**Kick-off: six-axis robot arm for the workbench**

Makers of small electronics want to move parts between trays, testers and screwdriving stations on an ordinary bench. They need a table-mounted six-axis arm that works behind a guard, run from a separate cabinet.

**What it must do**
- Carry 1 kg and take 30 N at the tool face when it accelerates.
- Reach 465 mm from the shoulder axis to the wrist centre.
- Turn at 250°/s or more on the three main axes and 500°/s on the three wrist axes.
- Sweep at least 280° at the waist, bend the wrist 95° each way, and turn the tool through one and a half turns in all.
- Return to a taught point within ±0.1 mm.
- Hold its pose when power fails, and know its position at switch-on without a homing run.
- If a drive runs away on a main axis, be caught before the links strike each other.

**What it must fit**
- Tool face to ISO 9409-1-31.5-4-M5.
- Base with its sockets, without plugs, inside 300 x 200 mm of bench.
- No more than 25 kg, so that it can be lifted into place without a hoist.
- 220 V servo drives, in the cabinet.
- Indoor use, IP40. None of the arm's own wiring may show or hang outside, where it would catch on trays.

**Business**
- 800 arms a year.
- Works cost of 5,500 euros or less without the cabinet. Bought parts will take most of that, so tooling for our own parts must pay for itself within the first year's arms.
- We are a machine builder. Our mills have three axes, and we won't buy a five-axis machine for this job.

Please come back with a layout, the drive sizing and an honest list of what still needs testing.

**Design reasoning**

**What the joints have to hold**

Reach comes first. I take 226 mm from shoulder to elbow. The forearm runs 237 mm to the wrist centre, on a line 30 mm off the elbow axis. Stretched out, that is 226 + √(237² + 30²) = 465 mm. The tool face lies 108 mm further on, which puts it at most 573 mm from the shoulder.

J2, the shoulder, is the hard case. The payload asks 9.81 N x 0.573 m = 5.6 N m. The links and their drives add about 20 N m by my mass estimate, so J2 holds about 26. With 30 N at the tool it is 17 + 20 = 37 N m. The same sum gives about 10 N m at J3 and 1.7 at J4 and J5. Weight puts no torque on J1, which only has an inertia of about 1.1 kg m² to turn.

**Six servos and six strain wave reducers**

Returning within 0.1 mm leaves no room for gear backlash, so every axis gets a strain wave reducer with its own crossed roller output bearing. Every servo has a brake for power failure and a multi-turn absolute encoder, which saves the homing run.

| Axis | Motor | Total ratio | Needs, N m | Rated / peak, N m | Speed |
|---|---|---|---|---|---|
| J1 | 200 W | 80 | inertia only | 32 / 74 | 324°/s |
| J2 | 200 W | 100 | 26 | 40 / 82 | 297°/s |
| J3 | 100 W | 80 | 10 | 18 / 43 | 337°/s |
| J4 | 50 W | 54 | 1.7 | 3.5 / 8.3 | 562°/s |
| J5 | 50 W | 50 | 1.7 | 3.5 / 8.3 | 600°/s |
| J6 | 30 W | 50 | small | 3.2 / 8.3 | 600°/s |

At full speed J2 still has 200 W / 5.18 rad/s = 39 N m before losses, against 26. With some 30% lost in the reducer that is only 27, but at the 250°/s asked it is 32. At J1, 74 N m on 1.1 kg m² reaches full speed in under 0.1 s. No motor passes 5,100 rpm.

**Motors on the axis, or beside it**

A motor straight under the J1 reducer would fit in the base, but it would close the one path by which wires can climb unseen. So the J1 reducer is hollow. Its motor stands 61.5 mm behind the axis and drives through a 1:1 toothed belt. J4 has the same problem and the same answer, with its motor 30 mm above the axis.

At J2 and J3 the motor goes in line with the reducer. At J3 the stack is 31 + 5 + 94 = 130 mm, inside a 147 mm arm. A belt there would add two pulleys and a tensioner and gain nothing.

J5 is the opposite case. A motor in line with its reducer would stand out 127.5 mm from the forearm's middle. Laid across the forearm 84 mm behind the axis, with a belt, it stays inside a width of 110 mm. J6 sits directly in the wrist.

**Getting the wires past the motors**

On the cable side of J2 and J3, a thin bearing on a hollow stub supports the link. The J2 bearing is 90 x 106 x 8 mm. Its stub, lined with acetal, is 81 mm inside, and the motor's brake is 54 mm. That leaves a 13.5 mm ring in which a loose loop of the 8.8 mm harness rolls. J3 leaves 12 mm. An acetal shelf and an acetal guard keep the loops off the stators.

At J1, J4 and J5 the wires twist on the axis. J4 turns 180° over about 125 mm, or 1,440° a metre. I assume that its screened data pair bears 1,500, which a life test must confirm. The wires therefore lie loose and greased, so that each can turn by itself.

The wiring is split into five harnesses with plugs in the base and under the elbow cover. One board in the base feeds all six encoders. Their backup cell sits in a screw-cap holder beside the rear sockets, so it is changed from outside.

**Links our mills can finish**

The links are A356 castings, with walls of 4.5 mm in the upper arm and 10 mm in the base. I put the break-even of a gravity die at about a thousand a year. At 800 it would miss the payback rule, so they are sand cast and then milled.

A one-piece upper arm would hide its bearing seats inside the fork, where a three-axis tool can't reach. I part the arm down its middle. Two 6 mm dowels align the halves, one in a hole and one in a slot, so their spacing may vary a little. The shoulder's cable-side cheek also comes off, because the arm has to go in first.

The J2 output is held by eight M5 screws on a 32 mm circle. Peak torque asks 82 / (8 x 0.016) = 640 N of friction at each.

**Covers, turned parts and sheet**

The covers above the base are moulded ABS with 2.5 mm walls. One mould makes both shoulder covers and another both forearm covers, which spreads the tooling. The collar is milled and the nose cone turned, both from 6061. The tool flange, the wrist axle and the J2 and J3 motor adaptors are turned from C45. The bottom cover, lids, motor plates and cable brackets are laser-cut steel, bent where needed.

**Catching a runaway arm**

At J2 and J3 a cast dog runs in a curved groove with a hard polyurethane pad at each end. At J2, peak torque plus weight gives 108 N m / 0.051 m = 2.1 kN. On 6 x 14.5 mm of pad that is 24 MPa, and the blow of the moving arm comes on top. At J1 a 10 mm hardened pin meets a polyurethane block backed by 8 mm of solid casting. The stretched arm brings ½ x 1.1 x 5.65² = 18 J, without the drive's own share, and I estimate a force near 8 kN. J5 has a 4 mm pin and pads.

**Building and servicing it**

The J1 reducer is bolted to the base from above. Its pulley, motor and belt go in from below, then the board on its hanger. The shoulder bolts on top. The arm's drive half takes the J2 drive and then the complete elbow. The harness is laid while the arm is open, and the cable half and the cheek close over it. The wrist and covers come last. Each link is clocked to its reducer by a 3 mm pin, and a 3 mm gauge sets each axis to zero.

**Check against the brief**

- Payload 1 kg and 30 N: met on torque, with the load's centre at the tool face. J2 sees 37 N m and J3 10 + 20.2 x 0.347 = 17, under half their peaks. J5, and J4 with the wrist bent, see 30 x 0.108 + 0.6 = 3.8 N m, over their rated 3.5 but under their peak of 8.3, which is enough for short accelerations.
- Reach: met, 465 mm.
- Speed: met on the drive figures, 297°/s at the slowest main axis and 562°/s at the slowest wrist axis.
- Travel: met, with 320° at the waist, ±110° at the wrist and two turns at the tool.
- Repeatability: to be tested.
- Holding: to be tested. Every motor has a brake, and the one at J2 must hold 26 / 100 = 0.26 N m, which the order for the 200 W motors states.
- Position memory: met, by battery-backed encoders.
- Runaway: partly missed. Stops on all three main axes catch each link before it strikes its neighbour, with the blow's stress in pads, pins and castings still to be worked out and the forces still to be tested. In folded poses the forearm can reach the base first, and only the controller bars those. Before release the hard stops of J2 and J3 must end the fold earlier, so that no mix of the two angles, at any bend of the wrist, lets the forearm or the tool flange touch the base or the upper arm, which will cost much of the working room close to the column. The model doesn't have this change yet: its J2 and J3 stops still let the arm fold too far.
- Tool face: met, with four M5 on 31.5 mm, a 40 mm rim and a 20 mm recess.
- Bench space: met, 263 x 160 mm with sockets.
- Mass: 21 kg budgeted against 25. To be confirmed by weighing.
- 220 V: met, all six servos are 220 V types.
- IP40: to be tested. The doubtful place is the 1 mm gap under the shoulder ring, though closed floors lie behind it. If the 1 mm test wire gets past, the ring needs a lip.
- Wiring inside: met for the arm's own. A gripper's hose or lead past the shoulder is not provided for.
- 800 a year with three-axis mills: met for tool access by the split arm and jigs. The mill hours for 800 arms have yet to be added up.
- Cost: not costed. Sand casting, shared moulds and sheet parts serve it. Before release, quotes must show 5,500 euros or less, and that the moulds pay back within 800 arms.

The price of a slim arm, with its open points:
- The motors are short builds, and the J1 motor ends 1 mm above the bottom cover. Suppliers must sign for motor lengths and for the J2 to J6 reducer mountings before patterns are cut.
- J4 and J6 have software limits only. A runaway J4 would wring its harness, so it needs a hard stop that allows the full turn, which isn't in the model yet.
- The harnesses have small twist margins. They need a life test and count as wear parts. If J4's fails, it must get a longer free run.
- The J1 belt is reached from underneath, so the arm has to leave the bench for it.

design.py (build123d, millimetres) builds the pieces and their assembly, and ends with product, the parts list, where each made piece names the folder of its shop programs. Its other words: bodies: what moves as one, the first standing still; joins: how the copies of a body hold; joints: a tree, each at 0 in the pose drawn; couples: gears, screws, belts and cables; order: each copy with the way it comes from, and how far; show: about six seconds of the product at work; stands: false if it is held, hung or bolted down; mounted: what a wall, door or bench holds; yearly: how many are made in a year; spec: the ratings, loads, sizes and flows of such a product; drives: what moves each axis; tools: tool points with their payload; harnesses: wires and cables with their ends, holds and runs, cut to length. Part 1 of 4:

FILE: design.py
"""Six-axis table arm: 1 kg payload, 465 mm to the wrist centre.

The arm faces -x. Each link above the base is built about its own cross axis: x to the rear, y up or along
the link, z across, with the cables on +z and the drives on -z.
"""

import math
from collections import namedtuple
from functools import cache

from build123d import *


# Axes
SHOULDER_Z = 290  # J2 above the table
UPPER = 226  # J2 to J3
OFFSET = 30  # J3 to the line of J4
FORE = 237  # J3 to J5, along J4
HAND = 108  # J5 to the tool face
LEAN, RISE, BEND = 36.5, 25, 32
RANGE = {1: (-160, 160), 2: (-120, 60), 3: (-60, 180), 4: (-180, 180), 5: (-110, 110), 6: (-360, 360)}
# J4 and J6 have the controller's limits only; it also bars the poses in which the forearm would meet the base.

# Hard stops: a cast dog (a hardened pin at J5) runs in a curved groove, whose ends are filled by pads of 70 Shore D polyurethane
Stop = namedtuple("Stop", "r middle wide deep dog pad")  # radius, middle angle and section of the groove; lengths of the dog and of a pad
STOPS = {2: Stop(51, 180, 7, 15, 30, 35), 3: Stop(43.5, 160, 6, 12.5, 19, 28), 5: Stop(26, 150, 5, 3, 4, 15)}
OVERRUN, DOG_GAP = 1, 0.5  # degrees from a limit to its pad; play beside a dog
STOP_PINS = {1: (10, 40), 5: (STOPS[5].dog, 10)}
# At J1 the pin meets one of two blocks of 95 Shore A, whose pockets have a solid web of the base between them
STOP_R, STOP_PROUD, PIN_WAY = 61, 15, 12
BUFFER, BUFFER_BAR, BUFFER_H, BUFFER_Z, BUFFER_SECTOR, BUFFER_WEB = (15.6, 11, 3.5), (16, 11, 4), 20, 150, 30, 8
BUFFER_X, BUFFER_Y = STOP_R - 1.5, (BUFFER_WEB + BUFFER[1]) / 2
PIN_FIT = 0.03  # holes of pressed pins are reamed this much under size

# Zero of the axes: a 3 mm gauge enters a slot in both links at once, or at J5 a reamed hole in both
Zero = namedtuple("Zero", "r turn aside", defaults=(0,))
ZERO_1, ZERO_2, ZERO_3, ZERO_4, ZERO_6 = Zero(78, 0), Zero(58, 0), Zero(49.5, -20), Zero(34, -90, -18), Zero(20, -112.5)
ZERO_5 = ((-27, 0),)
GAUGE, GAUGE_DEEP, GAUGE_LONG = 3, 2.5, 6

# Castings, mouldings and screws
DRAFT = 1
STOCK, DOG_STOCK, ROOT_STOCK = 1.5, 2, 2.5  # machining allowance: in general, on the stop dogs, at the root of the forearm
BASE_WALL, END_WALL, WALL, COVER_WALL = 10, 8, 4.5, 2.5
LEAD_IN = 0.4
EDGE_BREAK = 0.3  # the castings' cut edges that a hand meets are broken on the mill, and drawn sharp
PITCH = {2.5: 0.45, 3: 0.5, 4: 0.7, 5: 0.8, 8: 1, 12: 1.5, 14: 1.5, 16: 1.5, 20: 1.5}
CLEAR = {2.5: 2.9, 3: 3.4, 4: 4.5, 5: 5.5, 8: 9}
HEAD = {2.5: (4.5, 2), 3: (5.5, 2.5), 4: (7, 3), 5: (8.5, 4)}  # ISO 4762: head diameter, key
THREAD = {2.5: 8.5, 3: 7.5, 4: 10.5, 5: 13.5}  # depth of blind threads
SHORT_THREAD = 5
# An earth screw holds its lug under a plain and a spring washer (outside, thickness), both captive
EARTH_SCREW, EARTH_WASHERS, LUG_T, EARTH_THREAD = (4, 10), ((8, 0.8), (7.6, 0.9)), 1, 8.5
EARTH_STACK = sum(t for _, t in EARTH_WASHERS)
DOWEL, DOWEL_HOLE = (6, 16), 9
CLOCK_PIN, CLOCK_DEEP = (3, 6), 3.5  # sets the angle of a link on its reducer
CLOCK_FIT = 0.03  # it slides into the reducer's output and is glued with anaerobic retaining compound, so no press bears on the rollers
SLOT_PLAY, SLOT_TRAVEL = 0.02, {DOWEL: 1, CLOCK_PIN: 0.25}  # of a pin in its slot: across it, and each way along it
TIE_SEAT = 16


def ring(pcd, count, start=0, centre=(0, 0)):
    turns = [math.radians(start + 360 * k / count) for k in range(count)]
    return tuple((centre[0] + pcd / 2 * math.cos(a), centre[1] + pcd / 2 * math.sin(a)) for a in turns)


def grid(xs, ys):
    return tuple((x, y) for x in xs for y in ys)


def moved(points, x, y):
    return tuple((a + x, b + y) for a, b in points)


# AC servo motors with brake and absolute encoder
# Flanges, pilots, shafts and keys are those of the usual 60 and 40 frames. Bodies and shafts are short builds for robots, with estimated lengths.
# The sockets are drawn in the encoder's cap, and the 30 W motor's own shaft seal is left out
Frame = namedtuple("Frame", "side corners flange pilot pilot_h pcd screw shaft key key_l end_screw brake brake_l cap cap_l socket")
FRAME_60 = Frame(side=60, corners=78, flange=6.5, pilot=50, pilot_h=2.8, pcd=70, screw=4, shaft=14, key=5, key_l=12, end_screw=4, brake=54, brake_l=26, cap=44, cap_l=22, socket=15)
FRAME_40 = Frame(side=40, corners=53, flange=5.5, pilot=30, pilot_h=2.3, pcd=46, screw=3, shaft=8, key=3, key_l=6, end_screw=3, brake=37, brake_l=22, cap=33, cap_l=18, socket=9)
Motor = namedtuple("Motor", "frame watts length shaft_l grams amps")
MOTOR_200 = Motor(FRAME_60, watts=200, length=94, shaft_l=25, grams=1300, amps=1.4)
MOTOR_100 = Motor(FRAME_40, watts=100, length=94, shaft_l=17, grams=620, amps=0.9)
MOTOR_50 = Motor(FRAME_40, watts=50, length=80, shaft_l=17, grams=500, amps=0.6)
MOTOR_30 = Motor(FRAME_40, watts=30, length=72, shaft_l=15, grams=420, amps=0.5)

# Strain wave units; z runs from the output face to the input. Except at J1, their mounting sizes are estimates
NOSE = 2  # the output stands this far out of the housing
Unit = namedtuple("Unit", "pitch_d out plate hole out_holes out_screw out_deep body flange z0 z1 holes screw rear length mouth recess rear_holes pin")
UNIT_1 = Unit(pitch_d=51, out=62, plate=10, hole=27, out_holes=ring(46, 8, 22.5), out_screw=4, out_deep=6, body=74, flange=95, z0=11, z1=19, holes=ring(84, 12), screw=3, rear=74, length=44.5, mouth=27, recess=9, rear_holes=(), pin=ring(52, 1))
UNIT_2 = Unit(pitch_d=51, out=54, plate=10, hole=14, out_holes=ring(32, 8), out_screw=5, out_deep=8, body=72, flange=93, z0=17, z1=25, holes=ring(84, 8, 22.5), screw=4, rear=76, length=34, mouth=54, recess=3.5, rear_holes=ring(68, 4, -90), pin=ring(42, 1, 22.5))
UNIT_3 = Unit(pitch_d=43, out=46, plate=9, hole=10, out_holes=ring(30, 6), out_screw=4, out_deep=8, body=62, flange=79, z0=18, z1=25, holes=ring(71, 6, 15), screw=4, rear=63, length=31, mouth=36, recess=3.5, rear_holes=ring(55, 4, -15), pin=ring(34, 1, 30))
UNIT_4 = Unit(pitch_d=28, out=38, plate=6, hole=19, out_holes=ring(28, 6), out_screw=3, out_deep=5.5, body=45, flange=62, z0=4.5, z1=9, holes=ring(54, 6), screw=3, rear=45, length=29, mouth=19, recess=6, rear_holes=(), pin=ring(28, 1, 30))
UNIT_5 = Unit(pitch_d=28, out=32, plate=6, hole=0, out_holes=ring(17, 6), out_screw=3, out_deep=5.5, body=39, flange=53, z0=8.5, z1=14, holes=ring(47, 6), screw=2.5, rear=39, length=18, mouth=23, recess=4, rear_holes=(), pin=ring(26, 1))
UNIT_6 = UNIT_5._replace(hole=6.5, mouth=30, recess=1, out_holes=ring(13, 4), holes=ring(47, 4) + ring(47, 4, 22.5), pin=ring(26, 1, 180))
O_RING_CORD, O_RING_GLAND, OUTPUT_RING = 1.5, 1.2, 18
TUBE_1, TUBE_4 = (26, 21), (18, 14)  # hollow input shafts: outside, bore
INPUT_1_D, INPUT_1_Z, INPUT_1_HOLES, INPUT_1_DEEP = 34, 50.5, ring(27.5, 6), 4.5
INPUT_4_Z, INPUT_4_FLAT, PULLEY_4_LIP = 41.7, 8.4, 1
INPUT_5_Z, INPUT_5_PILOT, INPUT_5_HOLES = 18.5, 5, ring(12, 3)
INPUT_BEARING, INPUT_BEARING_Z, PILOT_BEARING, PILOT_BEARING_Z = (17, UNIT_5.mouth, 4), 14, (5, 10, 4), 2  # inside the J5 unit, they bear the belt's pull
Adaptor = namedtuple("Adaptor", "d thick spigot seal")
ADAPTOR_2, ADAPTOR_3, ADAPTOR_6 = Adaptor(80, 6, 3, 24), Adaptor(62, 5, 3, 24), Adaptor(58, 5, 0, 10)
SEAL_D, SEAL_W, HUB_END = 14, 4, 1.5
SEAL_HUB = 2  # at J3 the seal runs on the cam's hub, which stands this far out of the reducer: the motor draws out with its key, and the grease stays in
OVERSIZE = 0.15  # of lip seals and plastic bushes, before they are pressed in
MOTOR_2_TURN, MOTOR_3_TURN = 0, 165  # the sockets face away from the harness's loop

# HTD 3M belts
BELT_PITCH, BELT_BACK, BELT_LAND = 3, 0.8, 0.38
GROOVE_W, GROOVE_DEPTH, TOOTH_TIP = 2, 1.3, 0.3
Belt = namedtuple("Belt", "driven motor teeth centres width")
BELT_1, BELT_4, BELT_5 = Belt(44, 44, 85, 61.5, 9), Belt(26, 24, 45, 30, 6), Belt(24, 24, 80, 84, 6)
PULLEY_RIM, PULLEY_HUB, PULLEY_1_T, PULLEY_4_HUB = 0.8, 5, 12, 26

# Support bearings: bore, outside, width
BEARING_2, BEARING_3, BEARING_5 = (90, 106, 8), (70, 86, 8), (17, 26, 5)
STUB_FIT, AXLE_FIT = 0.02, 0.01  # k6: the inner rings are pressed on, the outer ones slide in H7
STUB_Z, STUB_SHOULDER, STUB_WALL, RING_BOSS_Z = 38, 1, 3, 49  # shoulder, hollow stub and housing of the J2 and J3 bearings
BEARING_LIP = STUB_Z + BEARING_2[2] + 0.5  # a lip of the housing keeps each of them on its stub
LINER_WALL, LINER_LIP, LINER_FOOT, FLARE_PAST = 1.5, 4, 35.5, 1  # the harness slides on a liner in each stub, which flares out from there to past the wall
LINER_BARB, LINER_LEDGE, LINER_PLAY = 0.4, 37.2, 0.2  # a barb on the liner's foot snaps behind a ledge in the stub
SHELF_D, SHELF_T, SHELF_SKIRT, SHELF_SLOT, SHELF_TIE = 80, 2, 8, (6, 2, 0.5, 0, 33), 35.5  # at J2 its loop rolls on a shelf above the stator
SHELF_ROOT, SHELF_RELIEF = 0.6, 0.7  # radius at the skirt's root; the gap that keeps the stator's edge clear of it
SHELF_BOSS, SHELF_WELL = 8.4, 6.2  # the shelf's screws lie in wells, below the harness
GUARD_WALL, GUARD_TOP, GUARD_SKIRT, GUARD_R = 1, 1.4, 24.2, 4  # at J3 it passes a guard over the stator's corners
SHELF_PLAY, GUARD_PLAY = 0.2, 0.3  # beside the stator, at a skirt's mouth
# Shelf and guard are screwed to M3 standoffs on the adaptors
STANDOFF_AF, STANDOFF_STUD, STANDOFF_DEEP, STANDOFF_GRIP = 5.5, 4, 6, 1.5  # across flats, male and female thread, acetal under a screw's head
SHELF_STANDOFF, SHELF_POSTS = 40, grid((8,), (-35, 35))
GUARD_STANDOFF, GUARD_POST_PCD, GUARD_POST_TURN, GUARD_EAR = 30, 53, -20, 7

# Base
FOOT_FRONT, FOOT_REAR, FOOT_HALF, FOOT_T, FOOT_R = -81.5, 125.5, 80, 15, 8
FOOT_HOLES, FOOT_DOWELS, FOOT_DOWEL = grid((-68, 112), (-69, 69)), grid((80,), (-71, 71)), (6, 8)
COLUMN_R, FLARE_R, FLARE_Z, BASE_TOP = 73.5, 78, 112, 171
BOX_HALF, BOX_TOP, BOX_REAR, BOX_R, BOX_BLEND = 58, 146, 111.5, 12, 20
J1_OUT_Z = 168
DECK_Z, DECK_T, DECK_D = J1_OUT_Z - UNIT_1.z1, 10, 140
LEDGE_Z, LEDGE_T, LEDGE_HOLES = 103, 10, grid((BELT_1.centres - 13, BELT_1.centres + 13), (-35.5, 35.5))
HATCH, HATCH_X, HATCH_Z, HATCH_T = (166, 122, 16), 26, 4, 2  # recess of the bottom cover
HATCH_HOLES = grid((-36, 26, 88), (-56, 56))
EARTH_TAB, EARTH_Z, EARTH_T, BASE_EARTH = (30, 36, 4, 0, 51), 12, 8, grid((7, -7), (40,))
PANEL_X, PANEL_Z, PANEL, PANEL_T = 112.5, 78, (108, 110, 6), 4
PANEL_HOLES = grid((-49, 49), (-32, 2, 36))
PANEL_MOUTH = (84, 90, 8)
HOUSING, HOUSING_Y, HOUSING_H, HOUSING_NOTCH, HOUSING_FOOT = (84, 92), -3, 51, 9, 6.5
HOUSING_HOLES = grid((-37.5, 37.5), (-41.5, 41.5))
POWER_AT, POWER_BORE, POWER_FLANGE = (7, 11), 36, 3.5  # fitted from inside, so that it comes away with the harness
POWER_SEAT, POWER_Z = (47, 47, 9.5), HOUSING_H - HOUSING_FOOT + STOCK
POWER_HOLES = ring(49.5, 4, 45)
SIGNAL_AT, SIGNAL_M, SOCKET_TAIL = (-26, -17), 16, 7
HOUSING_EARTH = (-28, 22, 14)
Gland = namedtuple("Gland", "m across high cable at")  # in the panel
POWER_GLAND, TRUNK_GLAND, GLAND_THREAD = Gland(16, 19, 23, 8, (24, -19)), Gland(12, 15, 20, 3.8, (-30, -28.5)), 8
CELL, HOLDER, HOLDER_M, HOLDER_AT, HOLDER_RIM, CELL_Z = (14.5, 50), (18, 60), 20, (-4, -30), 3, -4
BOARD, BOARD_Y, BOARD_Z, BOARD_LIFT, BOARD_HOLES = (64, 32, 1.6), 14, 41, 5, grid((-28, 28), (-12, 12))  # on the hanger
BOARD_PLUGS = dict(enumerate(grid((-14, 0, 14), (11.5, 2.5)) + ((-5, -6.5), (26, 2)), 1))  # six encoders, trunk and cell
PLATE_1_T, PLATE_T = 4, 3
PLATE_1, PLATE_1_X, PLATE_1_SLOT = (74, 86, 6), -4.5, (8.5, 5.5)
PLATE_SLOT, PLATE_SLACK = (8.4, 4.4), 1  # the motors of J4 and J5 slide 3 in and 1 out
HANGER_X, HANGER_Y, HANGER_HOLES = 25, -19, grid((0,), (-16, 16))
Bracket = namedtuple("Bracket", "t wide toe heel high holes window slots taps")  # cable brackets, about their screws
HANGER = Bracket(2, 60, 5, 15, 78, HANGER_HOLES, (4, 8), (HANGER_Y - 6, HANGER_Y + 6), tuple((BOARD_Y + y, BOARD_Z + x) for x, y in BOARD_HOLES))
BRACKET = Bracket(1, 12, 3.5, 6, 14, ((0, 0),), (6, 3), (0,), ())
BRACKET_4, BRACKET_5 = BRACKET._replace(high=26), BRACKET._replace(high=20)  # they hold the wrist's harness on the axes of J4 and J5

# Shoulder, about J2
RING_R, DOME_R, CHEEK_R, CHEEK_EDGE = 78.5, 81.5, 59, 1.5
RING_BOTTOM, FLOOR_Y, LEDGE_Y = BASE_TOP + 1 - SHOULDER_Z, -79, -74
DRUM_HALF, JOINT_GAP, CHEEK_IN, CHEEK_OUT = 36, 0.5, 38, 59
OUTPUT_Z = -61  # output faces of the J2 and J3 reducers
HUB_Y, HUB_D, HUB_T, HUB_SEAT = J1_OUT_Z - SHOULDER_Z, 72, 8.5, 46
BOSS_2, BOSS_3 = (90, 6), (81, 5)  # bosses over the J2 and J3 outputs: diameter, wall
CHEEK_SCREWS, CHEEK_BORE, CHEEK_SEAT = grid((-57, 57), (-97.5,)) + grid((-40.5, 40.5), (-88.5,)), 10, 46
CHEEK_POCKET = ((0, 0, 52), (-41, -65, 6), (41, -65, 6))
CHEEK_DOWEL = (43, -107)
DOME_SCREWS, DOME_SEAT = ring(103, 4)[:3] + grid((-45.5, 45.5), (-64.5,)), 61.5
DOME_GAP = 0.6  # between the ledge and a cover's end, where its gate leaves a vestige of 0.5 at most
OVAL, OVAL_Y, OVAL_Z, OVAL_T, OVAL_HOLE, OVAL_SCREWS = (16, 9.5), -35, 81, 2.2, 2.4, grid((-10, 10), (0,))
OVAL_BOSS_Z = 73.5
LID_D, LID_T, LID_MOUTH, LID_HOLES = 70, 1.5, 55, ring(62, 4, 45)
CHEEK_TIE, CHEEK_EARTH = (10.5, -64, 44), (-20, -63, 46)
SLEEVE_1, SLEEVE_4 = (20, 19.5, 16.5, 75), (18, 13, 11, 50)  # cable tubes: seat, outside, bore, length
SLEEVE_1_RIM, SLEEVE_4_RIM, SLEEVE_HOLES = (37, 3), (21, 2), ring(29, 2, 90)

# Upper arm, about J2
ARM = ((0, 0, 58.6), (0, UPPER, 50.5), (-8.5, 185, 35), (-81, 108, -70), (-44, 84, -35))  # arcs of the side view
ELBOW_AT = ((0, UPPER),)
HOOD_RIM, STOP_3_BACK = (-44, -55), 53  # levels of the rim of a reducer's hood; radius of the wall behind the J3 stop's groove
Plug = namedtuple("Plug", "m length collar key")  # DIN 908
HOOD_PLUG, HOOD_RING, HOOD_LAND = Plug(8, 8, 12, 4), (8.2, 11.5, 1), 14  # the way to the J3 shaft screw: plug, sealing ring, land inside the O-ring
LEG_IN, LEG_OUT, ARM_HALF, COVER_START, CROTCH = 42.5, 59.5, 73.5, 110.5, 130
NECK_SCREWS, NECK_SEAT = grid((2.5, 46.5), (87,)), 40
FORK_SCREWS, FORK_SEAT = grid((13, 44), (118,)), 45
DRUM_SCREWS, DRUM_SEAT = ring(103, 2), 31
DRUM_DOWEL, FORK_DOWEL = ARM_DOWELS = ((-36.5, 36.5), (2.5, 119))  # the cable half has a hole for the first and a slot for the second
ARM_COVER_SCREWS, ARM_COVER_SEAT = ((-41, 200), (-13, 137), (48.5, 139), (46, 200), (0, 272)), 65
LEG_TIE, LEG_EARTH, NECK_TIE = (37, 150, 48), (4, 146, 50.5), (38, 58, -17)
SWING, SWING_RAMP = ((0, 0, 59.5), (-76, 65, 56)), 35  # faced to clear the cheeks until the stop's pad is spent

# Elbow, about J3
ELBOW_R, ELBOW_HALF, ELBOW_FRONT, ELBOW_REAR, ELBOW_TOP = 50, 34, -84, 42, 86.5
ELBOW_ROOM = 30.5  # half width inside
ELBOW_FACED = ELBOW_R + 2  # radius of the side that is faced for the leg
ELBOW_SEAM = Plane((30, 30, 0), x_dir=(1, -1, 0), z_dir=(1, 1, 0))
ELBOW_COVER_SCREWS, ELBOW_COVER_SEAT = grid((-63.5, 16), (-29.5, 29.5)), 4
PLUG_AT, PLUG_Z, ELBOW_PLUG, PLUG_RIB = (-51, 38), 37.5, Plug(14, 12, 19, 6), (-36, 27)  # the plug's head passes 2 under the arm's leg, which is left as cast
MOTOR_4_X = -45.5
CORNER_SCREWS, COLLAR_PIN = grid((-27.5, 27.5), (-27.5, 27.5)), ((25, 0),)  # collar to forearm; with J4 at 45 degrees their heads stand clear of the elbow
PLATE_EARS = grid((-3,), (-25.5, 25.5))  # from the motor's axis
SEAT_3_DEEP = 12
ELBOW_LUGS, LUG_X, LUG_SEAT = moved(PLATE_EARS, BELT_4.centres, 0), MOTOR_4_X - 11, 8.4
ELBOW_TAB, ELBOW_TAB_T, ELBOW_EARTH = (28, 34, 4, 16, 19), 8, grid((7.5,), (8, 19))  # on the seam, under the cover
COLLAR_T, COLLAR_R, COLLAR_WEB, COLLAR_SPIGOT = 12.5, 6, 5, (40, 2)

# Forearm and wrist, about J5
FORE_ROOT = FORE + ELBOW_FRONT - COLLAR_T - JOINT_GAP
FORE_LEG, FORE_R, FORK_IN, FORK_OUT, FORE_HALF = 97, 35.8, 26, 46.5, 55
FORK_FLOOR_R, FORK_BEVEL = 46, 2  # the bevel round a pad is cast, and facing leaves 0.5 of it
ACCESS_D, ACCESS_SEAT, ACCESS_X, ACCESS_WALL, ACCESS_HEAD = 6.5, 10, 55.5, 3.5, (9, 1.2)  # plugged holes in the fork's floor, in line with the J4 output screws
BELT_FLOOR, AXLE_FLOOR, LEG_RIM = -33, 31, 3.5
FORE_COVER_SCREWS, FORE_COVER_SEAT = grid((0, FORE_LEG / 2, FORE_LEG), (-32, 32)), 51
FORE_BOSS, COVER_FOOT, GASKET_T = 9, (5.4, 1), 1.5  # the covers stand on feet, which leaves the foam squeezed by a third
FORE_TIE, FORE_EARTH = (40, -12, AXLE_FLOOR), (36, 18, 35)
AXLE_D, AXLE_FLANGE, AXLE_T, AXLE_BORE, AXLE_HOLES = 28, 43, 3, 12, ring(35.5, 4, 45)
WRIST_R, WRIST_HALF, WRIST_FLAT, WRIST_BLEND, WRIST_ROOM, WRIST_SEAT = 35.5, 25.5, 56, 7, 21, 21.3
WRIST_PAD = (62, 0.5)  # faced, on each cast flat
WRIST_LIP = WRIST_HALF - BEARING_5[2] - 0.3  # the J5 bearing floats clear of it
AXLE_BUSH = (10, 15, 18, 1)  # bore, length, flange, its thickness
STATOR_POCKET, STATOR_X, BRAKE_POCKET, BRAKE_X = (41.5, 41.5, 4.5), -39, 40, -17  # milled for the J6 motor
WRIST_BACK, BACK_SEAT, WRIST_TIE, WRIST_EARTH = 21.5, (32, 35, 9.5), (-8, -7), (-3, 9)  # milled inside the rear wall
WRIST_LID, WRIST_LID_X, WRIST_LID_Y, WRIST_MOUTH, WRIST_LID_HOLES = (42, 42, 12), -8, 34, (27, 34, 4), grid((-17.5, 17.5), (-9, 9))  # over the J6 plugs
CONE_X, CONE_R, CONE_TIP_R, CONE_TIP, CONE_SEAT = 74.5, 32, 27, 102, 99.5
FLANGE_D, FLANGE_T, FLANGE_RECESS, FLANGE_PCD = 40, 13, (20, 10), 31.5  # ISO 9409-1-31.5-4-M5: the rim stands 6 free, and the recess 7 over the screw heads
MOTOR_6_X = HAND - FLANGE_T - UNIT_6.length - ADAPTOR_6.thick

CENTRE = ((0, 0),)
CUT = Mode.SUBTRACT


# Sketches and features that many pieces share

def outline(points):
    """A polygon; a third number rounds that corner."""
    with BuildSketch() as sketch:
        Polygon(*[p[:2] for p in points], align=None)
        for x, y, r in (p for p in points if len(p) == 3):
            fillet(sketch.vertices().sort_by_distance((x, y, 0))[0], r)
    return sketch.face()


def panel(w, h, r=0, x=0, y=0):
    corner = (r,) if r else ()
    return outline([(x + i * w / 2, y + j * h / 2, *corner) for i, j in ((-1, -1), (1, -1), (1, 1), (-1, 1))])


def rounds(circles, inset=0):
    """Arcs (x, y, r), anticlockwise, joined by their tangents; a negative r is a hollow."""
    circles = [(Vector(x, y), r - inset) for x, y, r in circles]
    pairs = list(zip(circles, circles[1:] + circles[:1]))
    out = [(b - a).normalized().rotate(Axis.Z, -math.degrees(math.acos((ra - rb) / (b - a).length))) for (a, ra), (b, rb) in pairs]
    rim = []
    for k, ((a, ra), (b, rb)) in enumerate(pairs):
        rim.append(Edge.make_tangent_arc(a + out[k - 1] * ra, out[k - 1].rotate(Axis.Z, 90), a + out[k] * ra))
        rim.append(Edge.make_line(a + out[k] * ra, b + out[k] * rb))
    return Face(Wire(rim))


def prism(face, z0, z1, taper=0, plane=Plane.XY, mode=Mode.ADD):
    face = face if face.normal_at().Z * (z1 - z0) > 0 else -face
    extrude(plane.offset(z0) * face, amount=abs(z1 - z0), taper=taper, mode=mode)


def parted(face, half, taper=DRAFT, plane=Plane.XY):
    """A solid with draft both ways from the parting plane."""
    with BuildPart() as solid:
        prism(face, 0, half, taper, plane)
        mirror(about=plane)
    return solid.part


def turned(points, at=(0, 0), plane=Plane.XY, mode=Mode.ADD):
    """Revolves an outline of (radius, z) about the plane's normal."""
    place = plane.location * Pos(*at)
    revolve(place * (Plane.XZ * outline(points)), Axis(place.position, plane.z_dir), mode=mode)


def boss(d, z0, z1, at=CENTRE, plane=Plane.XY, mode=Mode.ADD):
    with Locations([plane.location * Pos(x, y, (z0 + z1) / 2) for x, y in at]):
        Cylinder(d / 2, abs(z1 - z0), mode=mode)


def bore(d, z0, z1, at=CENTRE, plane=Plane.XY):
    boss(d, z0, z1, at, plane, CUT)


def seat(d, z0, z1, at=(0, 0), plane=Plane.XY):
    """An H7 bore with a lead-in at its mouth z0."""
    turned([(0, z0), (d / 2 + LEAD_IN, z0), (d / 2, z0 + math.copysign(LEAD_IN, z1 - z0)), (d / 2, z1), (0, z1)], at, plane, CUT)


def tapped(m, z0, z1, at=CENTRE, plane=Plane.XY):
    """A blind thread from z0 to z1; the tap drill goes three pitches further."""
    bore(m, z0, z1, at, plane)
    bore(m - PITCH[m], z1, z1 + math.copysign(3 * PITCH[m], z1 - z0), at, plane)


def creases(part):
    """The edges at which faces meet at an angle."""
    normals = {}
    for face in part.faces():
        for edge in face.edges():
            normals.setdefault(edge, []).append(face.normal_at(edge @ 0.5))
    return ShapeList(e for e, n in normals.items() if len(n) == 2 and n[0].get_angle(n[1]) > 20)


def sector(r0, r1, first, last, corner=0):
    """The part of a ring between two angles."""
    with BuildSketch() as sketch:
        Circle(r1)
        Circle(r0, mode=CUT)
        Polygon(*CENTRE, *ring(4 * r1, 1, first), *ring(4 * r1, 1, last), align=None, mode=Mode.INTERSECT)
        if corner:
            fillet(sketch.vertices(), corner)
    return sketch.face()


def arc_slot(r, wide, first, last):
    with BuildSketch() as sketch:
        SlotArc(Edge.make_three_point_arc(*[ring(2 * r, 1, turn)[0] for turn in (first, (first + last) / 2, last)]), wide)
    return sketch.face()


def pin_slot(pin, at, register=(0, 0), inset=0):
    """Points at the register that centres a piece, so that the pin sets only its angle"""
    at, way = Vector(at), (Vector(at) - Vector(register)).normalized() * SLOT_TRAVEL[pin]
    return rounds([(*tuple(end)[:2], (pin[0] + SLOT_PLAY) / 2 - inset) for end in (at - way, at + way)])


def stop_turns(j):
    """Angles from the groove's middle: to a pad's face, to the centre of its round end, and to the dog on the other link."""
    stop, (low, high) = STOPS[j], RANGE[j]
    face = (high - low) / 2 + OVERRUN + math.degrees(stop.dog / 2 / stop.r)
    return face, face + math.degrees((stop.pad - stop.wide / 2) / stop.r), (low + high) / 2


def groove_outline(j, inset=0):
    stop, end = STOPS[j], stop_turns(j)[1]
    return arc_slot(stop.r, stop.wide - 2 * inset, stop.middle - end, stop.middle + end)


def stop_groove(j, z, way, at=(0, 0)):
    prism(Pos(*at) * groove_outline(j), z, z + way * STOPS[j].deep, mode=CUT)


def dog_at(j):
    return ring(2 * STOPS[j].r, 1, STOPS[j].middle + stop_turns(j)[2])


def dog_outline(j, grow=0):
    stop = STOPS[j]
    turn, half, side = stop.middle + stop_turns(j)[2], math.degrees((stop.dog / 2 + grow) / stop.r), stop.wide / 2 - DOG_GAP + grow
    return sector(stop.r - side, stop.r + side, turn - half, turn + half, 0.5 + grow)


def stop_dog(j, stock=0, taper=0):
    """Stands on the drive side of a drum."""
    prism(dog_outline(j, stock), -DRUM_HALF, -DRUM_HALF - STOPS[j].deep - stock, taper)


def zero_line(zero):
    """The middle of a gauge slot, from the air to the centre of its round end."""
    return [tuple(Vector(r, zero.aside).rotate(Axis.Z, zero.turn))[:2] for r in (zero.r + 4, zero.r - GAUGE_DEEP + GAUGE / 2)]


def zero_slot(zero, z, way, at=(0, 0), plane=Plane.XY):
    prism(rounds([(*end, GAUGE / 2) for end in moved(zero_line(zero), *at)]), z, z + way * GAUGE_LONG, plane=plane, mode=CUT)


def notches(screws, ways, r, z0, z1, taper):
    """Cuts a slot from each screw outward, or without ways a plain counterbore."""
    for at in () if ways else screws:
        turned([(0, z0), (r, z0), (r - (z1 - z0) * math.tan(math.radians(taper)), z1), (0, z1)], at, mode=CUT)
    for (x, y), way in zip(screws, ways):
        prism(Pos(x, y) * Rot(0, 0, way) * rounds([(0, 0, r), (14, 0, r + 1)]), z0, z1, taper, mode=CUT)


# Base

REAR = Plane((0, 0, PANEL_Z), x_dir=(0, 1, 0), z_dir=(1, 0, 0))


@cache
def base_skin():
    with BuildPart() as box:
        add(parted(outline([(20, 5), (BOX_REAR, 5), (BOX_REAR, BOX_TOP - 3), (20, BOX_TOP + 2)]), BOX_HALF, plane=Plane.XZ))
        fillet([e for e in creases(box.part) if e.center().Z > FLARE_Z and abs(e.center().Y) > BOX_HALF - 1], BOX_R)
        fillet([e for e in creases(box.part) if e.center().X > BOX_REAR - 2 and e.center().Z > FOOT_T], 2.5)
    with BuildPart() as foot:
        add(parted(outline([(FOOT_FRONT, -3.5), (FOOT_REAR, -3.5), (FOOT_REAR, FOOT_T), (FOOT_FRONT, FOOT_T)]), FOOT_HALF, plane=Plane.XZ))
        fillet([e for e in creases(foot.part) if e.length < 2 * FOOT_T], FOOT_R)
    with BuildPart() as skin:
        turned([(0, 5), (COLUMN_R, 5), (COLUMN_R, FLARE_Z, 500), (FLARE_R, BASE_TOP + 2), (0, BASE_TOP + 2)])
        add(box.part)
        fillet([e for e in creases(skin.part) if FOOT_T < e.center().Z < BASE_TOP and e.distance_to((0, 0, e.center().Z)) < FLARE_R and e.geom_type != GeomType.CIRCLE], BOX_BLEND)
        add(foot.part)
        fillet([e for e in creases(skin.part) if abs(e.center().Z - FOOT_T) < 2 and abs(e.center().Y) < COLUMN_R + 1 and -FLARE_R < e.center().X < BOX_REAR - 2], 4)
    return skin.part


@cache
def base_room():
    """The hollow of the base"""
    with BuildPart() as room:
        prism(panel(2 * (BOX_HALF - BASE_WALL), 123, 6, y=74.5), 0, PANEL_X - END_WALL, plane=Plane.YZ)
        fillet(room.edges().group_by(Axis.X)[-1], 4)
        turned([(0, 13), (COLUMN_R - BASE_WALL, 13, 4), (COLUMN_R - BASE_WALL, DECK_Z - DECK_T, 4), (UNIT_1.rear / 2 - 2, DECK_Z - DECK_T), (UNIT_1.rear / 2 - 2, DECK_Z + 2),
                (DECK_D / 2, DECK_Z + 2, 3), (DECK_D / 2, BASE_TOP + 5), (0, BASE_TOP + 5)])
        prism(sector(UNIT_1.flange / 2 - 1, FLARE_R, -BUFFER_SECTOR, BUFFER_SECTOR, 3), DECK_Z, BASE_TOP + 5, mode=CUT)
        for side in (-1, 1):  # ledges for the motor plate
            prism(panel(42, 40, 4, BELT_1.centres, side * 49), LEDGE_Z - STOCK, LEDGE_Z + LEDGE_T, mode=CUT)
        prism(panel(HATCH[0] - 22, HATCH[1] - 21, 12, HATCH_X), -6, 20)
        prism(panel(*EARTH_TAB), EARTH_Z - STOCK, EARTH_Z + EARTH_T, mode=CUT)
        prism(panel(*PANEL_MOUTH), PANEL_X - 12, PANEL_X + 5, plane=REAR)
    return room.part


@cache
def base_casting():
    with BuildPart() as casting:
        add(base_skin())
        prism(panel(*PANEL), PANEL_X - 5, PANEL_X + STOCK, plane=REAR)
        add(base_room(), mode=CUT)
    return casting.part


def ledge_seat(side):
    return panel(64, 30, 9.5, BELT_1.centres, side * 31)


def earth_seat():
    return panel(EARTH_TAB[0] + 20, 22, 9.5, 0, BASE_EARTH[0][1] - 2)


def pin_way(side, inset=0):
    """It ends inside a buffer's pocket, short of the web."""
    end = math.degrees(math.asin((BUFFER_Y + 2) / STOP_R))
    return arc_slot(STOP_R, PIN_WAY - 2 * inset, *sorted((side * end, side * (BUFFER_SECTOR + 2))))


def make_base():
    with BuildPart() as base:
        add(base_casting())
        split(bisect_by=Plane.XY)
        split(bisect_by=Plane.XY.offset(BASE_TOP), keep=Keep.BOTTOM)
        bore(UNIT_1.flange + 2, DECK_Z, BASE_TOP)
        seat(UNIT_1.rear, DECK_Z, DECK_Z - DECK_T)
        bore(3, DECK_Z, DECK_Z - DECK_T, UNIT_1.holes)
        for side in (-1, 1):
            prism(panel(*BUFFER, BUFFER_X, side * BUFFER_Y), BUFFER_Z, BASE_TOP, mode=CUT)
            prism(pin_way(side), BASE_TOP - STOP_PROUD, BASE_TOP, mode=CUT)
        zero_slot(ZERO_1, BASE_TOP, -1)
        prism(earth_seat(), EARTH_Z - STOCK, EARTH_Z, mode=CUT)
        bore(4, EARTH_Z, EARTH_Z + EARTH_T, BASE_EARTH)
        prism(panel(*HATCH, HATCH_X), 0, HATCH_Z, mode=CUT)
        tapped(3, HATCH_Z, HATCH_Z + SHORT_THREAD, HATCH_HOLES)
        for side in (-1, 1):
            prism(ledge_seat(side), LEDGE_Z - STOCK, LEDGE_Z, mode=CUT)
        bore(5, LEDGE_Z, LEDGE_Z + LEDGE_T, LEDGE_HOLES)
        bore(CLEAR[8], 0, FOOT_T, FOOT_HOLES)
        bore(FOOT_DOWEL[0], 0, FOOT_DOWEL[1], FOOT_DOWELS)
        prism(panel(*PANEL[:2]), PANEL_X, PANEL_X + STOCK, plane=REAR, mode=CUT)
        tapped(4, PANEL_X, PANEL_X - END_WALL - 0.5, PANEL_HOLES, REAR)
    return base.part


def housing_outline(inset, r=2):
    x, y, n = HOUSING[0] / 2 - inset, HOUSING[1] / 2 - inset, HOUSING_NOTCH
    corner = [(x, y - n, r), (x - n, y - n, 3.5), (x - n, y, r)]
    return outline([(i * a, j * b, r) for i, j in ((1, 1), (-1, 1), (-1, -1), (1, -1)) for a, b, r in corner[::i * j]])


@cache
def housing_casting():
    with BuildPart() as room:
        prism(housing_outline(WALL, 4), -STOCK, HOUSING_H - HOUSING_FOOT)
        fillet(room.edges().group_by(Axis.Z)[-1], 2.5)
        prism(panel(20, 10, 4, HOUSING_EARTH[0] - 5, HOUSING_EARTH[1]), HOUSING_EARTH[2] - STOCK, HOUSING_H, mode=CUT)
    with BuildPart() as casting:
        prism(housing_outline(0), -STOCK, HOUSING_H + STOCK, DRAFT)
        prism(panel(HOUSING[0] - 1, HOUSING[1] - 1, 4), -STOCK, HOUSING_FOOT, DRAFT)
        add(room.part, mode=CUT)
    return casting.part


def make_connector_housing():
    with BuildPart() as housing:
        add(housing_casting())
        prism(panel(*HOUSING), 0, HOUSING_H, mode=Mode.INTERSECT)
        bore(CLEAR[3], 0, HOUSING_FOOT, HOUSING_HOLES)
        prism(panel(*POWER_SEAT, *POWER_AT), POWER_Z - STOCK - 3, POWER_Z, mode=CUT)
        for d, at in ((POWER_BORE, [POWER_AT]), (CLEAR[3], moved(POWER_HOLES, *POWER_AT)), (SIGNAL_M, [SIGNAL_AT]), (HOLDER_M, [HOLDER_AT])):
            bore(d, HOUSING_H - HOUSING_FOOT - 1, HOUSING_H, at)
        bore(TIE_SEAT, 0, HOUSING_EARTH[2], [HOUSING_EARTH[:2]])
        tapped(4, HOUSING_EARTH[2], HOUSING_EARTH[2] + EARTH_THREAD, [HOUSING_EARTH[:2]])
    return housing.part


# Shoulder

UPRIGHT = Plane.ZX  # the J1 axis, in the shoulder
ZERO_RING, HUB_PIN = ZERO_1._replace(turn=90), (UNIT_1.pin[0][::-1],)
CHEEK = ((0, 0, CHEEK_R), (-64, -72, -10), (-100, -110, 20), (100, -110, 20), (64, -72, -10))


def dome(inset):
    """The barrel that ring, cheeks and covers are cut from."""
    with BuildPart() as barrel:
        turned([(0, RING_BOTTOM - STOCK), (RING_R - inset, RING_BOTTOM - STOCK), (RING_R + 0.5 - inset, LEDGE_Y, 300), (DOME_R + 2.5 - inset, DOME_R - 3 - inset, 76 - inset), (0, DOME_R - 3 - inset)],
               plane=Plane(origin=(0, 0, 0), x_dir=(1, 0, 0), z_dir=(0, 1, 0)))
    return barrel.part


@cache
def shoulder_skin():
    with BuildPart() as skin:
        add(dome(0))
        prism(rounds(CHEEK), 0, 90, 1.5, mode=Mode.INTERSECT)
        fillet([e for e in creases(skin.part) if e.center().Y > RING_BOTTOM and e.center().Z > 1], 5)
        mirror(about=Plane.XY)
    return skin.part


@cache
def cheek_blank():
    """The ring and the +z cheek of the shoulder as cast, with the pocket under its cover"""
    with BuildPart() as pocket:
        prism(rounds(CHEEK_POCKET), CHEEK_IN + WALL, DOME_R)
        fillet(pocket.edges().group_by(Axis.Z)[0], 3)
        bore(10, CHEEK_IN, DOME_R, DOME_SCREWS)
        bore(110, CHEEK_IN, RING_BOSS_Z)
    with BuildPart() as blank:
        add(shoulder_skin())
        prism(panel(200, 200, y=FLOOR_Y + 100), -100, CHEEK_IN, mode=CUT)
        fillet([e for e in creases(blank.part) if abs(e.center().Z - CHEEK_IN) < 0.1 and e.center().Y > FLOOR_Y + 0.1], CHEEK_EDGE)
        boss(2 * CHEEK_R - 2.5, DRUM_HALF + JOINT_GAP - STOCK, CHEEK_IN + 2)
        prism(panel(200, 200, y=LEDGE_Y + STOCK + 100), CHEEK_OUT + STOCK, 100, mode=CUT)
        add(pocket.part, mode=CUT)
    return blank.part


def output_boss(unit, size, rim, at):
    """The cast hood over a reducer, on the drive side"""
    r, top, face = size[0] / 2, OUTPUT_Z - size[1] - STOCK, STOCK - DRUM_HALF - JOINT_GAP
    turned([(0, HOOD_RIM[0]), (rim, HOOD_RIM[0]), (rim, HOOD_RIM[1]), (r, HOOD_RIM[1], 2), (r - 1, OUTPUT_Z), (r - 5, top + 2.5), (r - 14, top + 2), (r - 16, top), (0, top)], at)
    turned([(0, face), (unit.flange / 2, face), (unit.flange / 2, -46.5, 3), (unit.body / 2, -46.5), (unit.body / 2, OUTPUT_Z + 2.5, 3), (0, OUTPUT_Z + 2.5)], at, mode=CUT)


def output_seat(unit, size, at):
    """The machined pocket in which a reducer turns, and the seat of its output"""
    bore(unit.flange + 3, -DRUM_HALF + STOCK, OUTPUT_Z + unit.z0 - unit.screw - 1, [at])
    bore(unit.body + 3, -DRUM_HALF, OUTPUT_Z + 1, [at])
    seat(unit.out, OUTPUT_Z + 1, OUTPUT_Z, at)
    bore(OUTPUT_RING + 2 * O_RING_CORD, OUTPUT_Z, OUTPUT_Z - O_RING_GLAND, [at])
    bore(size[0], OUTPUT_Z - size[1], -DOME_R, [at])
    bore(CLEAR[unit.out_screw], OUTPUT_Z, OUTPUT_Z - size[1], moved(unit.out_holes, *at))
    prism(Pos(*at) * pin_slot(CLOCK_PIN, *unit.pin), OUTPUT_Z, OUTPUT_Z - CLOCK_DEEP, mode=CUT)


@cache
def shoulder_room():
    with BuildPart() as room:
        turned([(0, HUB_Y + HUB_T + STOCK), (RING_R - BASE_WALL, HUB_Y + HUB_T + STOCK, 4), (RING_R - BASE_WALL, FLOOR_Y - 10, 4), (50, FLOOR_Y - 5), (0, FLOOR_Y - 5)], plane=UPRIGHT)
        for side in (-1, 1):
            prism(panel(80, 80, 5, 58, side * 68), RING_BOTTOM, FLOOR_Y, plane=UPRIGHT, mode=CUT)
        prism(rounds([(0, -STOP_R, 11), (0, -RING_R, 16)]), RING_BOTTOM, FLOOR_Y, plane=UPRIGHT, mode=CUT)  # holds the stop pin
        boss(LID_MOUTH, FLOOR_Y - 10, FLOOR_Y + 1, plane=UPRIGHT)
    return room.part


@cache
def shoulder_casting():
    with BuildPart() as block:  # stepped zero block
        prism(outline([(6, -STOCK), (6, 15.5, 2), (-6, 15.5, 2), (-6, 12), (-21, 12, 2), (-21, -STOCK)]), RING_R - 5, RING_R + 4.5, plane=Plane.ZY)
        prism(panel(30, 40, x=-21), RING_R + 2.5, RING_R + 5, plane=Plane.ZY, mode=CUT)
        fillet([e for face in block.faces().filter_by(Axis.X).sort_by(Axis.X)[:2] for e in face.edges() if e.center().Y > 0 and (e.center().X < -RING_R - 4 or e.center().Z < -7)], 1.2)
    with BuildPart() as wall:  # of the stop's groove
        boss(2 * CHEEK_R - 1, -CHEEK_IN, -DRUM_HALF - STOPS[2].deep - 4)
        add(shoulder_skin(), mode=Mode.INTERSECT)
    with BuildPart() as casting:
        add(cheek_blank().mirror(Plane.XY))
        split(bisect_by=Plane.XY.offset(CHEEK_IN + STOCK), keep=Keep.BOTTOM)
        boss(HUB_D - 2, HUB_Y - 1 - STOCK, RING_BOTTOM, plane=UPRIGHT)
        add(Pos(0, RING_BOTTOM) * block.part)
        add(shoulder_room(), mode=CUT)
        add(wall.part)
        output_boss(UNIT_2, BOSS_2, 54, (0, 0))
    return casting.part


def make_shoulder():
    with BuildPart() as cover_seat:
        prism(panel(200, 200, y=LEDGE_Y + 100), -CHEEK_OUT, -100)
        bore(BOSS_2[0], -CHEEK_OUT, -100)
    with BuildPart() as shoulder:
        add(shoulder_casting())
        split(bisect_by=Plane.XY.offset(CHEEK_IN), keep=Keep.BOTTOM)
        tapped(5, CHEEK_IN, CHEEK_IN - THREAD[5], CHEEK_SCREWS)
        bore(DOWEL[0] - PIN_FIT, CHEEK_IN, CHEEK_IN - DOWEL_HOLE, [CHEEK_DOWEL])
        bore(2 * CHEEK_R + 2, -DRUM_HALF - JOINT_GAP, 0)
        output_seat(UNIT_2, BOSS_2, (0, 0))
        stop_groove(2, -DRUM_HALF - JOINT_GAP, -1)
        zero_slot(ZERO_2, -DRUM_HALF - JOINT_GAP, -1)
        add(cover_seat.part, mode=CUT)
        tapped(3, -CHEEK_OUT, THREAD[3] - CHEEK_OUT, DOME_SCREWS)
        turned([(0, HUB_Y - 1), (HUB_D / 2, HUB_Y - 1), (HUB_D / 2, RING_BOTTOM), (100, RING_BOTTOM), (100, HUB_Y - 5), (0, HUB_Y - 5)], plane=UPRIGHT, mode=CUT)
        seat(UNIT_1.out, HUB_Y - 1, HUB_Y, plane=UPRIGHT)
        bore(SLEEVE_1[0], HUB_Y, HUB_Y + HUB_T, plane=UPRIGHT)
        bore(CLEAR[4], HUB_Y, HUB_Y + HUB_T, UNIT_1.out_holes, UPRIGHT)
        for d, at in ((HUB_SEAT, CENTRE), (8, UNIT_1.out_holes)):
            bore(d, HUB_Y + HUB_T, HUB_Y + HUB_T + STOCK, at, UPRIGHT)
        bore(3, HUB_Y, HUB_Y + HUB_T, SLEEVE_HOLES, UPRIGHT)
        bore(3, FLOOR_Y, FLOOR_Y - 5, LID_HOLES, UPRIGHT)
        prism(pin_slot(CLOCK_PIN, *HUB_PIN), HUB_Y, HUB_Y + CLOCK_DEEP, plane=UPRIGHT, mode=CUT)
        bore(STOP_PINS[1][0] - PIN_FIT, RING_BOTTOM, RING_BOTTOM + STOP_PINS[1][1] - STOP_PROUD, [(0, -STOP_R)], UPRIGHT)
        zero_slot(ZERO_RING, RING_BOTTOM, 1, plane=UPRIGHT)
    return shoulder.part

@cache
def cheek_casting():
    with BuildPart() as casting:
        add(cheek_blank())
        prism(panel(200, 60, y=FLOOR_Y - 29), -100, CHEEK_IN - STOCK, mode=CUT)
        prism(outline([(HUB_Y + 9, 30), (FLOOR_Y - 5, 30), (FLOOR_Y - 5, CHEEK_IN + WALL, 3), (-60, CHEEK_IN + WALL), (-60, 68), (HUB_Y + 9, 68, 10)]), -28, 28, plane=Plane.YZ, mode=CUT)  # cable way
        bore(BEARING_2[1] - 4, 30, RING_BOSS_Z)
        for *at, level in (CHEEK_TIE, CHEEK_EARTH):
            boss(15, CHEEK_IN + 1, level + STOCK, [at])
    return casting.part


def make_shoulder_cheek():
    """Bolted on after the upper arm is in."""
    with BuildPart() as cheek:
        add(cheek_casting())
        split(bisect_by=UPRIGHT.offset(RING_BOTTOM))
        prism(panel(200, 60, y=FLOOR_Y - 29), 0, CHEEK_IN, mode=CUT)
        bore(2 * CHEEK_R + 2, 0, DRUM_HALF + JOINT_GAP)
        seat(BEARING_2[1], DRUM_HALF + JOINT_GAP, BEARING_LIP)
        prism(pin_slot(DOWEL, CHEEK_DOWEL), CHEEK_IN, CHEEK_IN + DOWEL_HOLE, mode=CUT)  # the cheek settles on its bearing before it is bolted
        prism(panel(200, 200, y=LEDGE_Y + 100), CHEEK_OUT, 100, mode=CUT)
        tapped(3, CHEEK_OUT, CHEEK_OUT - THREAD[3], DOME_SCREWS)
        bore(CLEAR[5], CHEEK_IN, CHEEK_SEAT, CHEEK_SCREWS)
        bore(CHEEK_BORE, CHEEK_SEAT, DOME_R, CHEEK_SCREWS)
        for m, (*at, level) in ((3, CHEEK_TIE), (4, CHEEK_EARTH)):
            bore(TIE_SEAT, level, CHEEK_OUT, [at])
            bore(m, CHEEK_IN, level, [at])
    return cheek.part


# Upper arm

def arm_body(inset, root):
    """The +z half of the arm with its cover, inset from the skin; root is its half width at the drum."""
    knee, slope = CROTCH + inset / 4, math.tan(math.radians(29))
    half = ARM_HALF - inset
    with BuildPart() as body:
        prism(rounds(ARM, inset), -STOCK, ARM_HALF + 5, DRAFT)
        prism(outline([(-70, -5), (290, -5), (290, half), (knee, half, 70 - inset), (knee - (half - root) / slope, root, 10), (-70, root)]), -100, 100, plane=Plane.YZ, mode=Mode.INTERSECT)
    return body.part


@cache
def arm_skin():
    with BuildPart() as skin:
        add(arm_body(0, 43))
        fillet([e for e in creases(skin.part) if e.center().Z > DRUM_HALF], 5)
        prism(outline([(-70, DRUM_HALF + STOCK), (66, DRUM_HALF + STOCK), (96, 58), (-70, 58)]), -100, 100, plane=Plane.YZ, mode=CUT)
        prism(rounds(SWING, -1), DRUM_HALF + STOCK, LEG_OUT, -SWING_RAMP, mode=CUT)
    return skin.part


def fork_gap(grow):
    return outline([(-70, 107 - 2 * grow), (-11, 107 - 2 * grow), (2 + grow / 2, CROTCH - grow, 10), (80, CROTCH - grow), (80, 300), (-70, 300)])


@cache
def arm_room(end_wall):
    with BuildPart() as room:
        add(arm_body(WALL, DRUM_HALF - end_wall))
        fillet([e for e in creases(room.part) if e.center().Z > 20], 2.5)
        prism(rounds(ARM, WALL + 1.2).split(Plane.ZX.offset(COVER_START)), RING_BOSS_Z, ARM_HALF)
        prism(panel(200, 20, y=COVER_START - 6), LEG_OUT - WALL, ARM_HALF, mode=CUT)  # sill under the cover's end
        prism(fork_gap(WALL), -5, LEG_IN + WALL, mode=CUT)
        prism(rounds(SWING, -3), DRUM_HALF - WALL, LEG_OUT, -SWING_RAMP, mode=CUT)
        bore(96, LEG_IN, RING_BOSS_Z, ELBOW_AT)
        bore(15, -5, ARM_HALF, NECK_SCREWS)
        bore(17, -5, LEG_IN + WALL, FORK_SCREWS)
        bore(11, -5, DRUM_HALF, DRUM_SCREWS)
        bore(2 * DOWEL[0], -5, LEG_IN + WALL, ARM_DOWELS)
        bore(8.5, LEG_IN, ARM_HALF, ARM_COVER_SCREWS)
        for *at, level in (LEG_TIE, LEG_EARTH):
            bore(15, LEG_IN, level + STOCK, [at])
    return room.part


@cache
def arm_blank(end_wall):
    with BuildPart() as gap:
        prism(fork_gap(0), -5, LEG_IN)
        fillet([e for e in gap.edges().group_by(Axis.Z)[-1] if e.center().Y < CROTCH + 1], 5)
    with BuildPart() as blend:  # at the foot of the boss beside the elbow
        turned([(0, DRUM_HALF + 1), (ELBOW_R - 0.6, DRUM_HALF + 1), (ELBOW_R - 0.6, LEG_IN + 0.1, 5), (ELBOW_R + 5, LEG_IN + 0.1), (ELBOW_R + 5, LEG_IN + 3), (0, LEG_IN + 3)], ELBOW_AT[0])
        prism(rounds(ARM, 2.5), DRUM_HALF, LEG_OUT, mode=Mode.INTERSECT)
    with BuildPart() as blank:
        add(arm_skin())
        add(gap.part, mode=CUT)
        fillet([e for e in creases(blank.part) if 0 < e.center().Z < LEG_IN + 1 and e.center().Y > 100], 2.5)
        boss(2 * ELBOW_R - 1, DRUM_HALF + JOINT_GAP - STOCK, LEG_IN + 3, ELBOW_AT)
        add(blend.part)
        add(arm_room(end_wall), mode=CUT)
        prism(panel(200, 200, y=COVER_START + STOCK + 100), LEG_OUT + STOCK, 100, mode=CUT)
    return blank.part


def stub_blank(bearing):
    boss(bearing[0] + 6, DRUM_HALF, STUB_Z + bearing[2] + STOCK)
    bore(bearing[0] - 2 * STUB_WALL - 2 * STOCK, 20, LEG_OUT)


def stub_relief(bearing, face, inside):
    """What is milled away round the hollow stub of a support bearing; its low shoulder leaves a puller room behind the inner ring"""
    r, fit, hole, top = bearing[0] / 2, (bearing[0] + STUB_FIT) / 2, bearing[0] / 2 - STUB_WALL, STUB_Z + bearing[2]
    end, recess = inside - FLARE_PAST, LINER_BARB + LINER_PLAY
    with BuildPart() as relief:
        prism(face, DRUM_HALF, top + STOCK)
        turned([(0, DRUM_HALF), (r + STUB_SHOULDER, DRUM_HALF), (r + STUB_SHOULDER, STUB_Z), (fit, STUB_Z), (fit, top - LEAD_IN), (fit - LEAD_IN, top), (0, top)], mode=CUT)
        turned([(0, end), (hole + LINER_FOOT - end, end), (hole, LINER_FOOT), (hole, top - LEAD_IN), (hole + LEAD_IN, top), (0, top)])
        boss(2 * (hole + recess), end, LINER_LEDGE)
    return relief.part


@cache
def arm_drive_casting():
    (root, top), floor = HOOD_RIM, 0.1 - LEG_IN - WALL
    with BuildPart() as wall:  # behind the stop's groove: it joins the hood to the leg
        turned([(0, root), (STOP_3_BACK + 5, root), (STOP_3_BACK + 5, floor), (STOP_3_BACK, floor, 3), (STOP_3_BACK - 0.5, top, 2), (0, top)], ELBOW_AT[0])
        prism(rounds(ARM, 2.5), root, top, mode=Mode.INTERSECT)
    with BuildPart() as casting:
        add(arm_blank(END_WALL).mirror(Plane.XY))
        bore(UNIT_2.rear - 2 * STOCK, -20, -LEG_IN)
        add(wall.part)
        output_boss(UNIT_3, BOSS_3, 47, ELBOW_AT[0])
        stop_dog(2, DOG_STOCK, DRAFT)
        boss(11, 2 - DRUM_HALF, NECK_TIE[2] + STOCK, [NECK_TIE[:2]])
    return casting.part


def make_arm_drive_half():
    """The arm is parted down its middle, so that a three-axis mill reaches the seats inside the fork"""
    with BuildPart() as cover_seat:
        prism(panel(200, 200, y=COVER_START + 100), -LEG_OUT, -100)
        bore(BOSS_3[0], -LEG_OUT, -100, ELBOW_AT)
    with BuildPart() as half:
        add(arm_drive_casting())
        split(bisect_by=Plane.XY, keep=Keep.BOTTOM)
        tapped(5, 0, -THREAD[5], NECK_SCREWS + FORK_SCREWS)
        tapped(4, 0, -THREAD[4], DRUM_SCREWS)
        bore(DOWEL[0] - PIN_FIT, 0, -DOWEL_HOLE, ARM_DOWELS)
        bore(2 * ELBOW_R + 4, -DRUM_HALF - JOINT_GAP, 0, ELBOW_AT)
        output_seat(UNIT_3, BOSS_3, ELBOW_AT[0])
        boss(HOOD_LAND, OUTPUT_Z, OUTPUT_Z - O_RING_GLAND, ELBOW_AT)
        bore(HOOD_PLUG.m, OUTPUT_Z, OUTPUT_Z - BOSS_3[1], ELBOW_AT)
        stop_groove(3, -DRUM_HALF - JOINT_GAP, -1, ELBOW_AT[0])
        zero_slot(ZERO_3, -DRUM_HALF - JOINT_GAP, -1, ELBOW_AT[0])
        prism(rounds(SWING), -DRUM_HALF, -LEG_OUT, mode=CUT)
        stop_dog(2)
        seat(UNIT_2.rear, -DRUM_HALF, END_WALL - DRUM_HALF)
        bore(4, -DRUM_HALF, END_WALL - DRUM_HALF, UNIT_2.holes)
        zero_slot(ZERO_2, -DRUM_HALF, 1)
        bore(TIE_SEAT, NECK_TIE[2], 0, [NECK_TIE[:2]])
        tapped(3, NECK_TIE[2], NECK_TIE[2] - THREAD[3], [NECK_TIE[:2]])
        add(cover_seat.part, mode=CUT)
        tapped(3, -LEG_OUT, THREAD[3] - LEG_OUT, ARM_COVER_SCREWS)
    return half.part


@cache
def arm_cable_casting():
    with BuildPart() as casting:
        add(arm_blank(WALL))
        stub_blank(BEARING_2)
        bore(BEARING_3[1] - 4, 30, RING_BOSS_Z, ELBOW_AT)
    return casting.part


def make_arm_cable_half():
    with BuildPart() as half:
        add(arm_cable_casting())
        split(bisect_by=Plane.XY)
        bore(DOWEL[0], 0, LEG_IN + WALL, [DRUM_DOWEL])
        prism(pin_slot(DOWEL, FORK_DOWEL, DRUM_DOWEL), 0, DOWEL_HOLE, mode=CUT)
        bore(2 * ELBOW_R + 4, 0, DRUM_HALF + JOINT_GAP, ELBOW_AT)
        seat(BEARING_3[1], DRUM_HALF + JOINT_GAP, BEARING_LIP, ELBOW_AT[0])
        add(stub_relief(BEARING_2, rounds(SWING), DRUM_HALF - WALL), mode=CUT)
        prism(panel(200, 200, y=COVER_START + 100), LEG_OUT, 100, mode=CUT)
        tapped(3, LEG_OUT, LEG_OUT - THREAD[3], ARM_COVER_SCREWS)
        for m, at, z in ((5, NECK_SCREWS, NECK_SEAT), (5, FORK_SCREWS, FORK_SEAT), (4, DRUM_SCREWS, DRUM_SEAT)):
            bore(CLEAR[m], 0, z, at)
            bore(2 * m, z, LEG_OUT, at)
        for m, (*at, level) in ((3, LEG_TIE), (4, LEG_EARTH)):
            bore(TIE_SEAT, level, LEG_OUT, [at])
            bore(m, LEG_IN, level, [at])
    return half.part


# Elbow

ROLL = Plane((0, OFFSET, 0), x_dir=(0, 1, 0), z_dir=(1, 0, 0))  # the J4 axis, in the elbow


@cache
def elbow_skin():
    low, high = OFFSET - ELBOW_HALF, OFFSET + ELBOW_HALF
    with BuildPart() as rib:  # from the plug to the drum
        prism(rounds([(*PLUG_AT, 12.5), (*PLUG_RIB, 12.5)]), ELBOW_HALF - 1, PLUG_Z - 0.4, 10)
        fillet(rib.edges().group_by(Axis.Z)[-1], 1.2)
        bore(2 * (ELBOW_FACED - 1), 0, PLUG_Z)
    with BuildPart() as skin:
        add(parted(outline([(-100, low), (-53.5, low, 24), (-44.5, -22), (-38, -28), (30, -28), (49, 5), (ELBOW_REAR, ELBOW_TOP, 16), (-53, ELBOW_TOP, 8), (ELBOW_FRONT, high, 8), (-100, high)]), ELBOW_HALF))
        fillet(skin.edges().group_by(Axis.Z)[0] + skin.edges().group_by(Axis.Z)[-1], 5)
        turned([(0, -DRUM_HALF - STOCK), (ELBOW_R - 0.2, -DRUM_HALF - STOCK), (ELBOW_R + 0.5, 0), (ELBOW_R - 0.2, DRUM_HALF + STOCK), (0, DRUM_HALF + STOCK)])
        fillet([e for e in creases(skin.part) if abs(abs(e.center().Z) - ELBOW_HALF) < 0.01], 3)
        split(bisect_by=Plane.YZ.offset(ELBOW_FRONT - STOCK))
        add(rib.part)
        prism(rounds([(*PLUG_AT, 14.5), (*PLUG_RIB, 14.5)]), ELBOW_HALF - 1, DRUM_HALF - 0.3, 45)
        turned([(0, ELBOW_HALF), (11, ELBOW_HALF), (10, PLUG_Z + STOCK), (0, PLUG_Z + STOCK)], PLUG_AT)
    return skin.part


@cache
def elbow_room():
    with BuildPart() as room:
        prism(outline([(ELBOW_FRONT + END_WALL, 0.5), (0, 0.5), (40, 17), (48, 17), (48, ELBOW_TOP - WALL), (-51.5, ELBOW_TOP - WALL), (ELBOW_FRONT + END_WALL, 64)]), -ELBOW_ROOM, ELBOW_ROOM)
        boss(2 * (ELBOW_R - WALL), -ELBOW_ROOM, ELBOW_ROOM)
        bore(2 * ELBOW_R - 14, -ELBOW_ROOM, END_WALL - DRUM_HALF)
        for y, z in ELBOW_LUGS:
            prism(panel(12, 14, 3, y, math.copysign(27, z)), LUG_X, MOTOR_4_X - PLATE_T - 1, plane=ROLL, mode=CUT)
        bore(8, LUG_X, MOTOR_4_X - PLATE_T + 1, ELBOW_LUGS, ROLL)
        bore(8, -11, 5, ELBOW_COVER_SCREWS, ELBOW_SEAM)
        prism(panel(*ELBOW_TAB), -ELBOW_TAB_T, 5, plane=ELBOW_SEAM, mode=CUT)
    return room.part
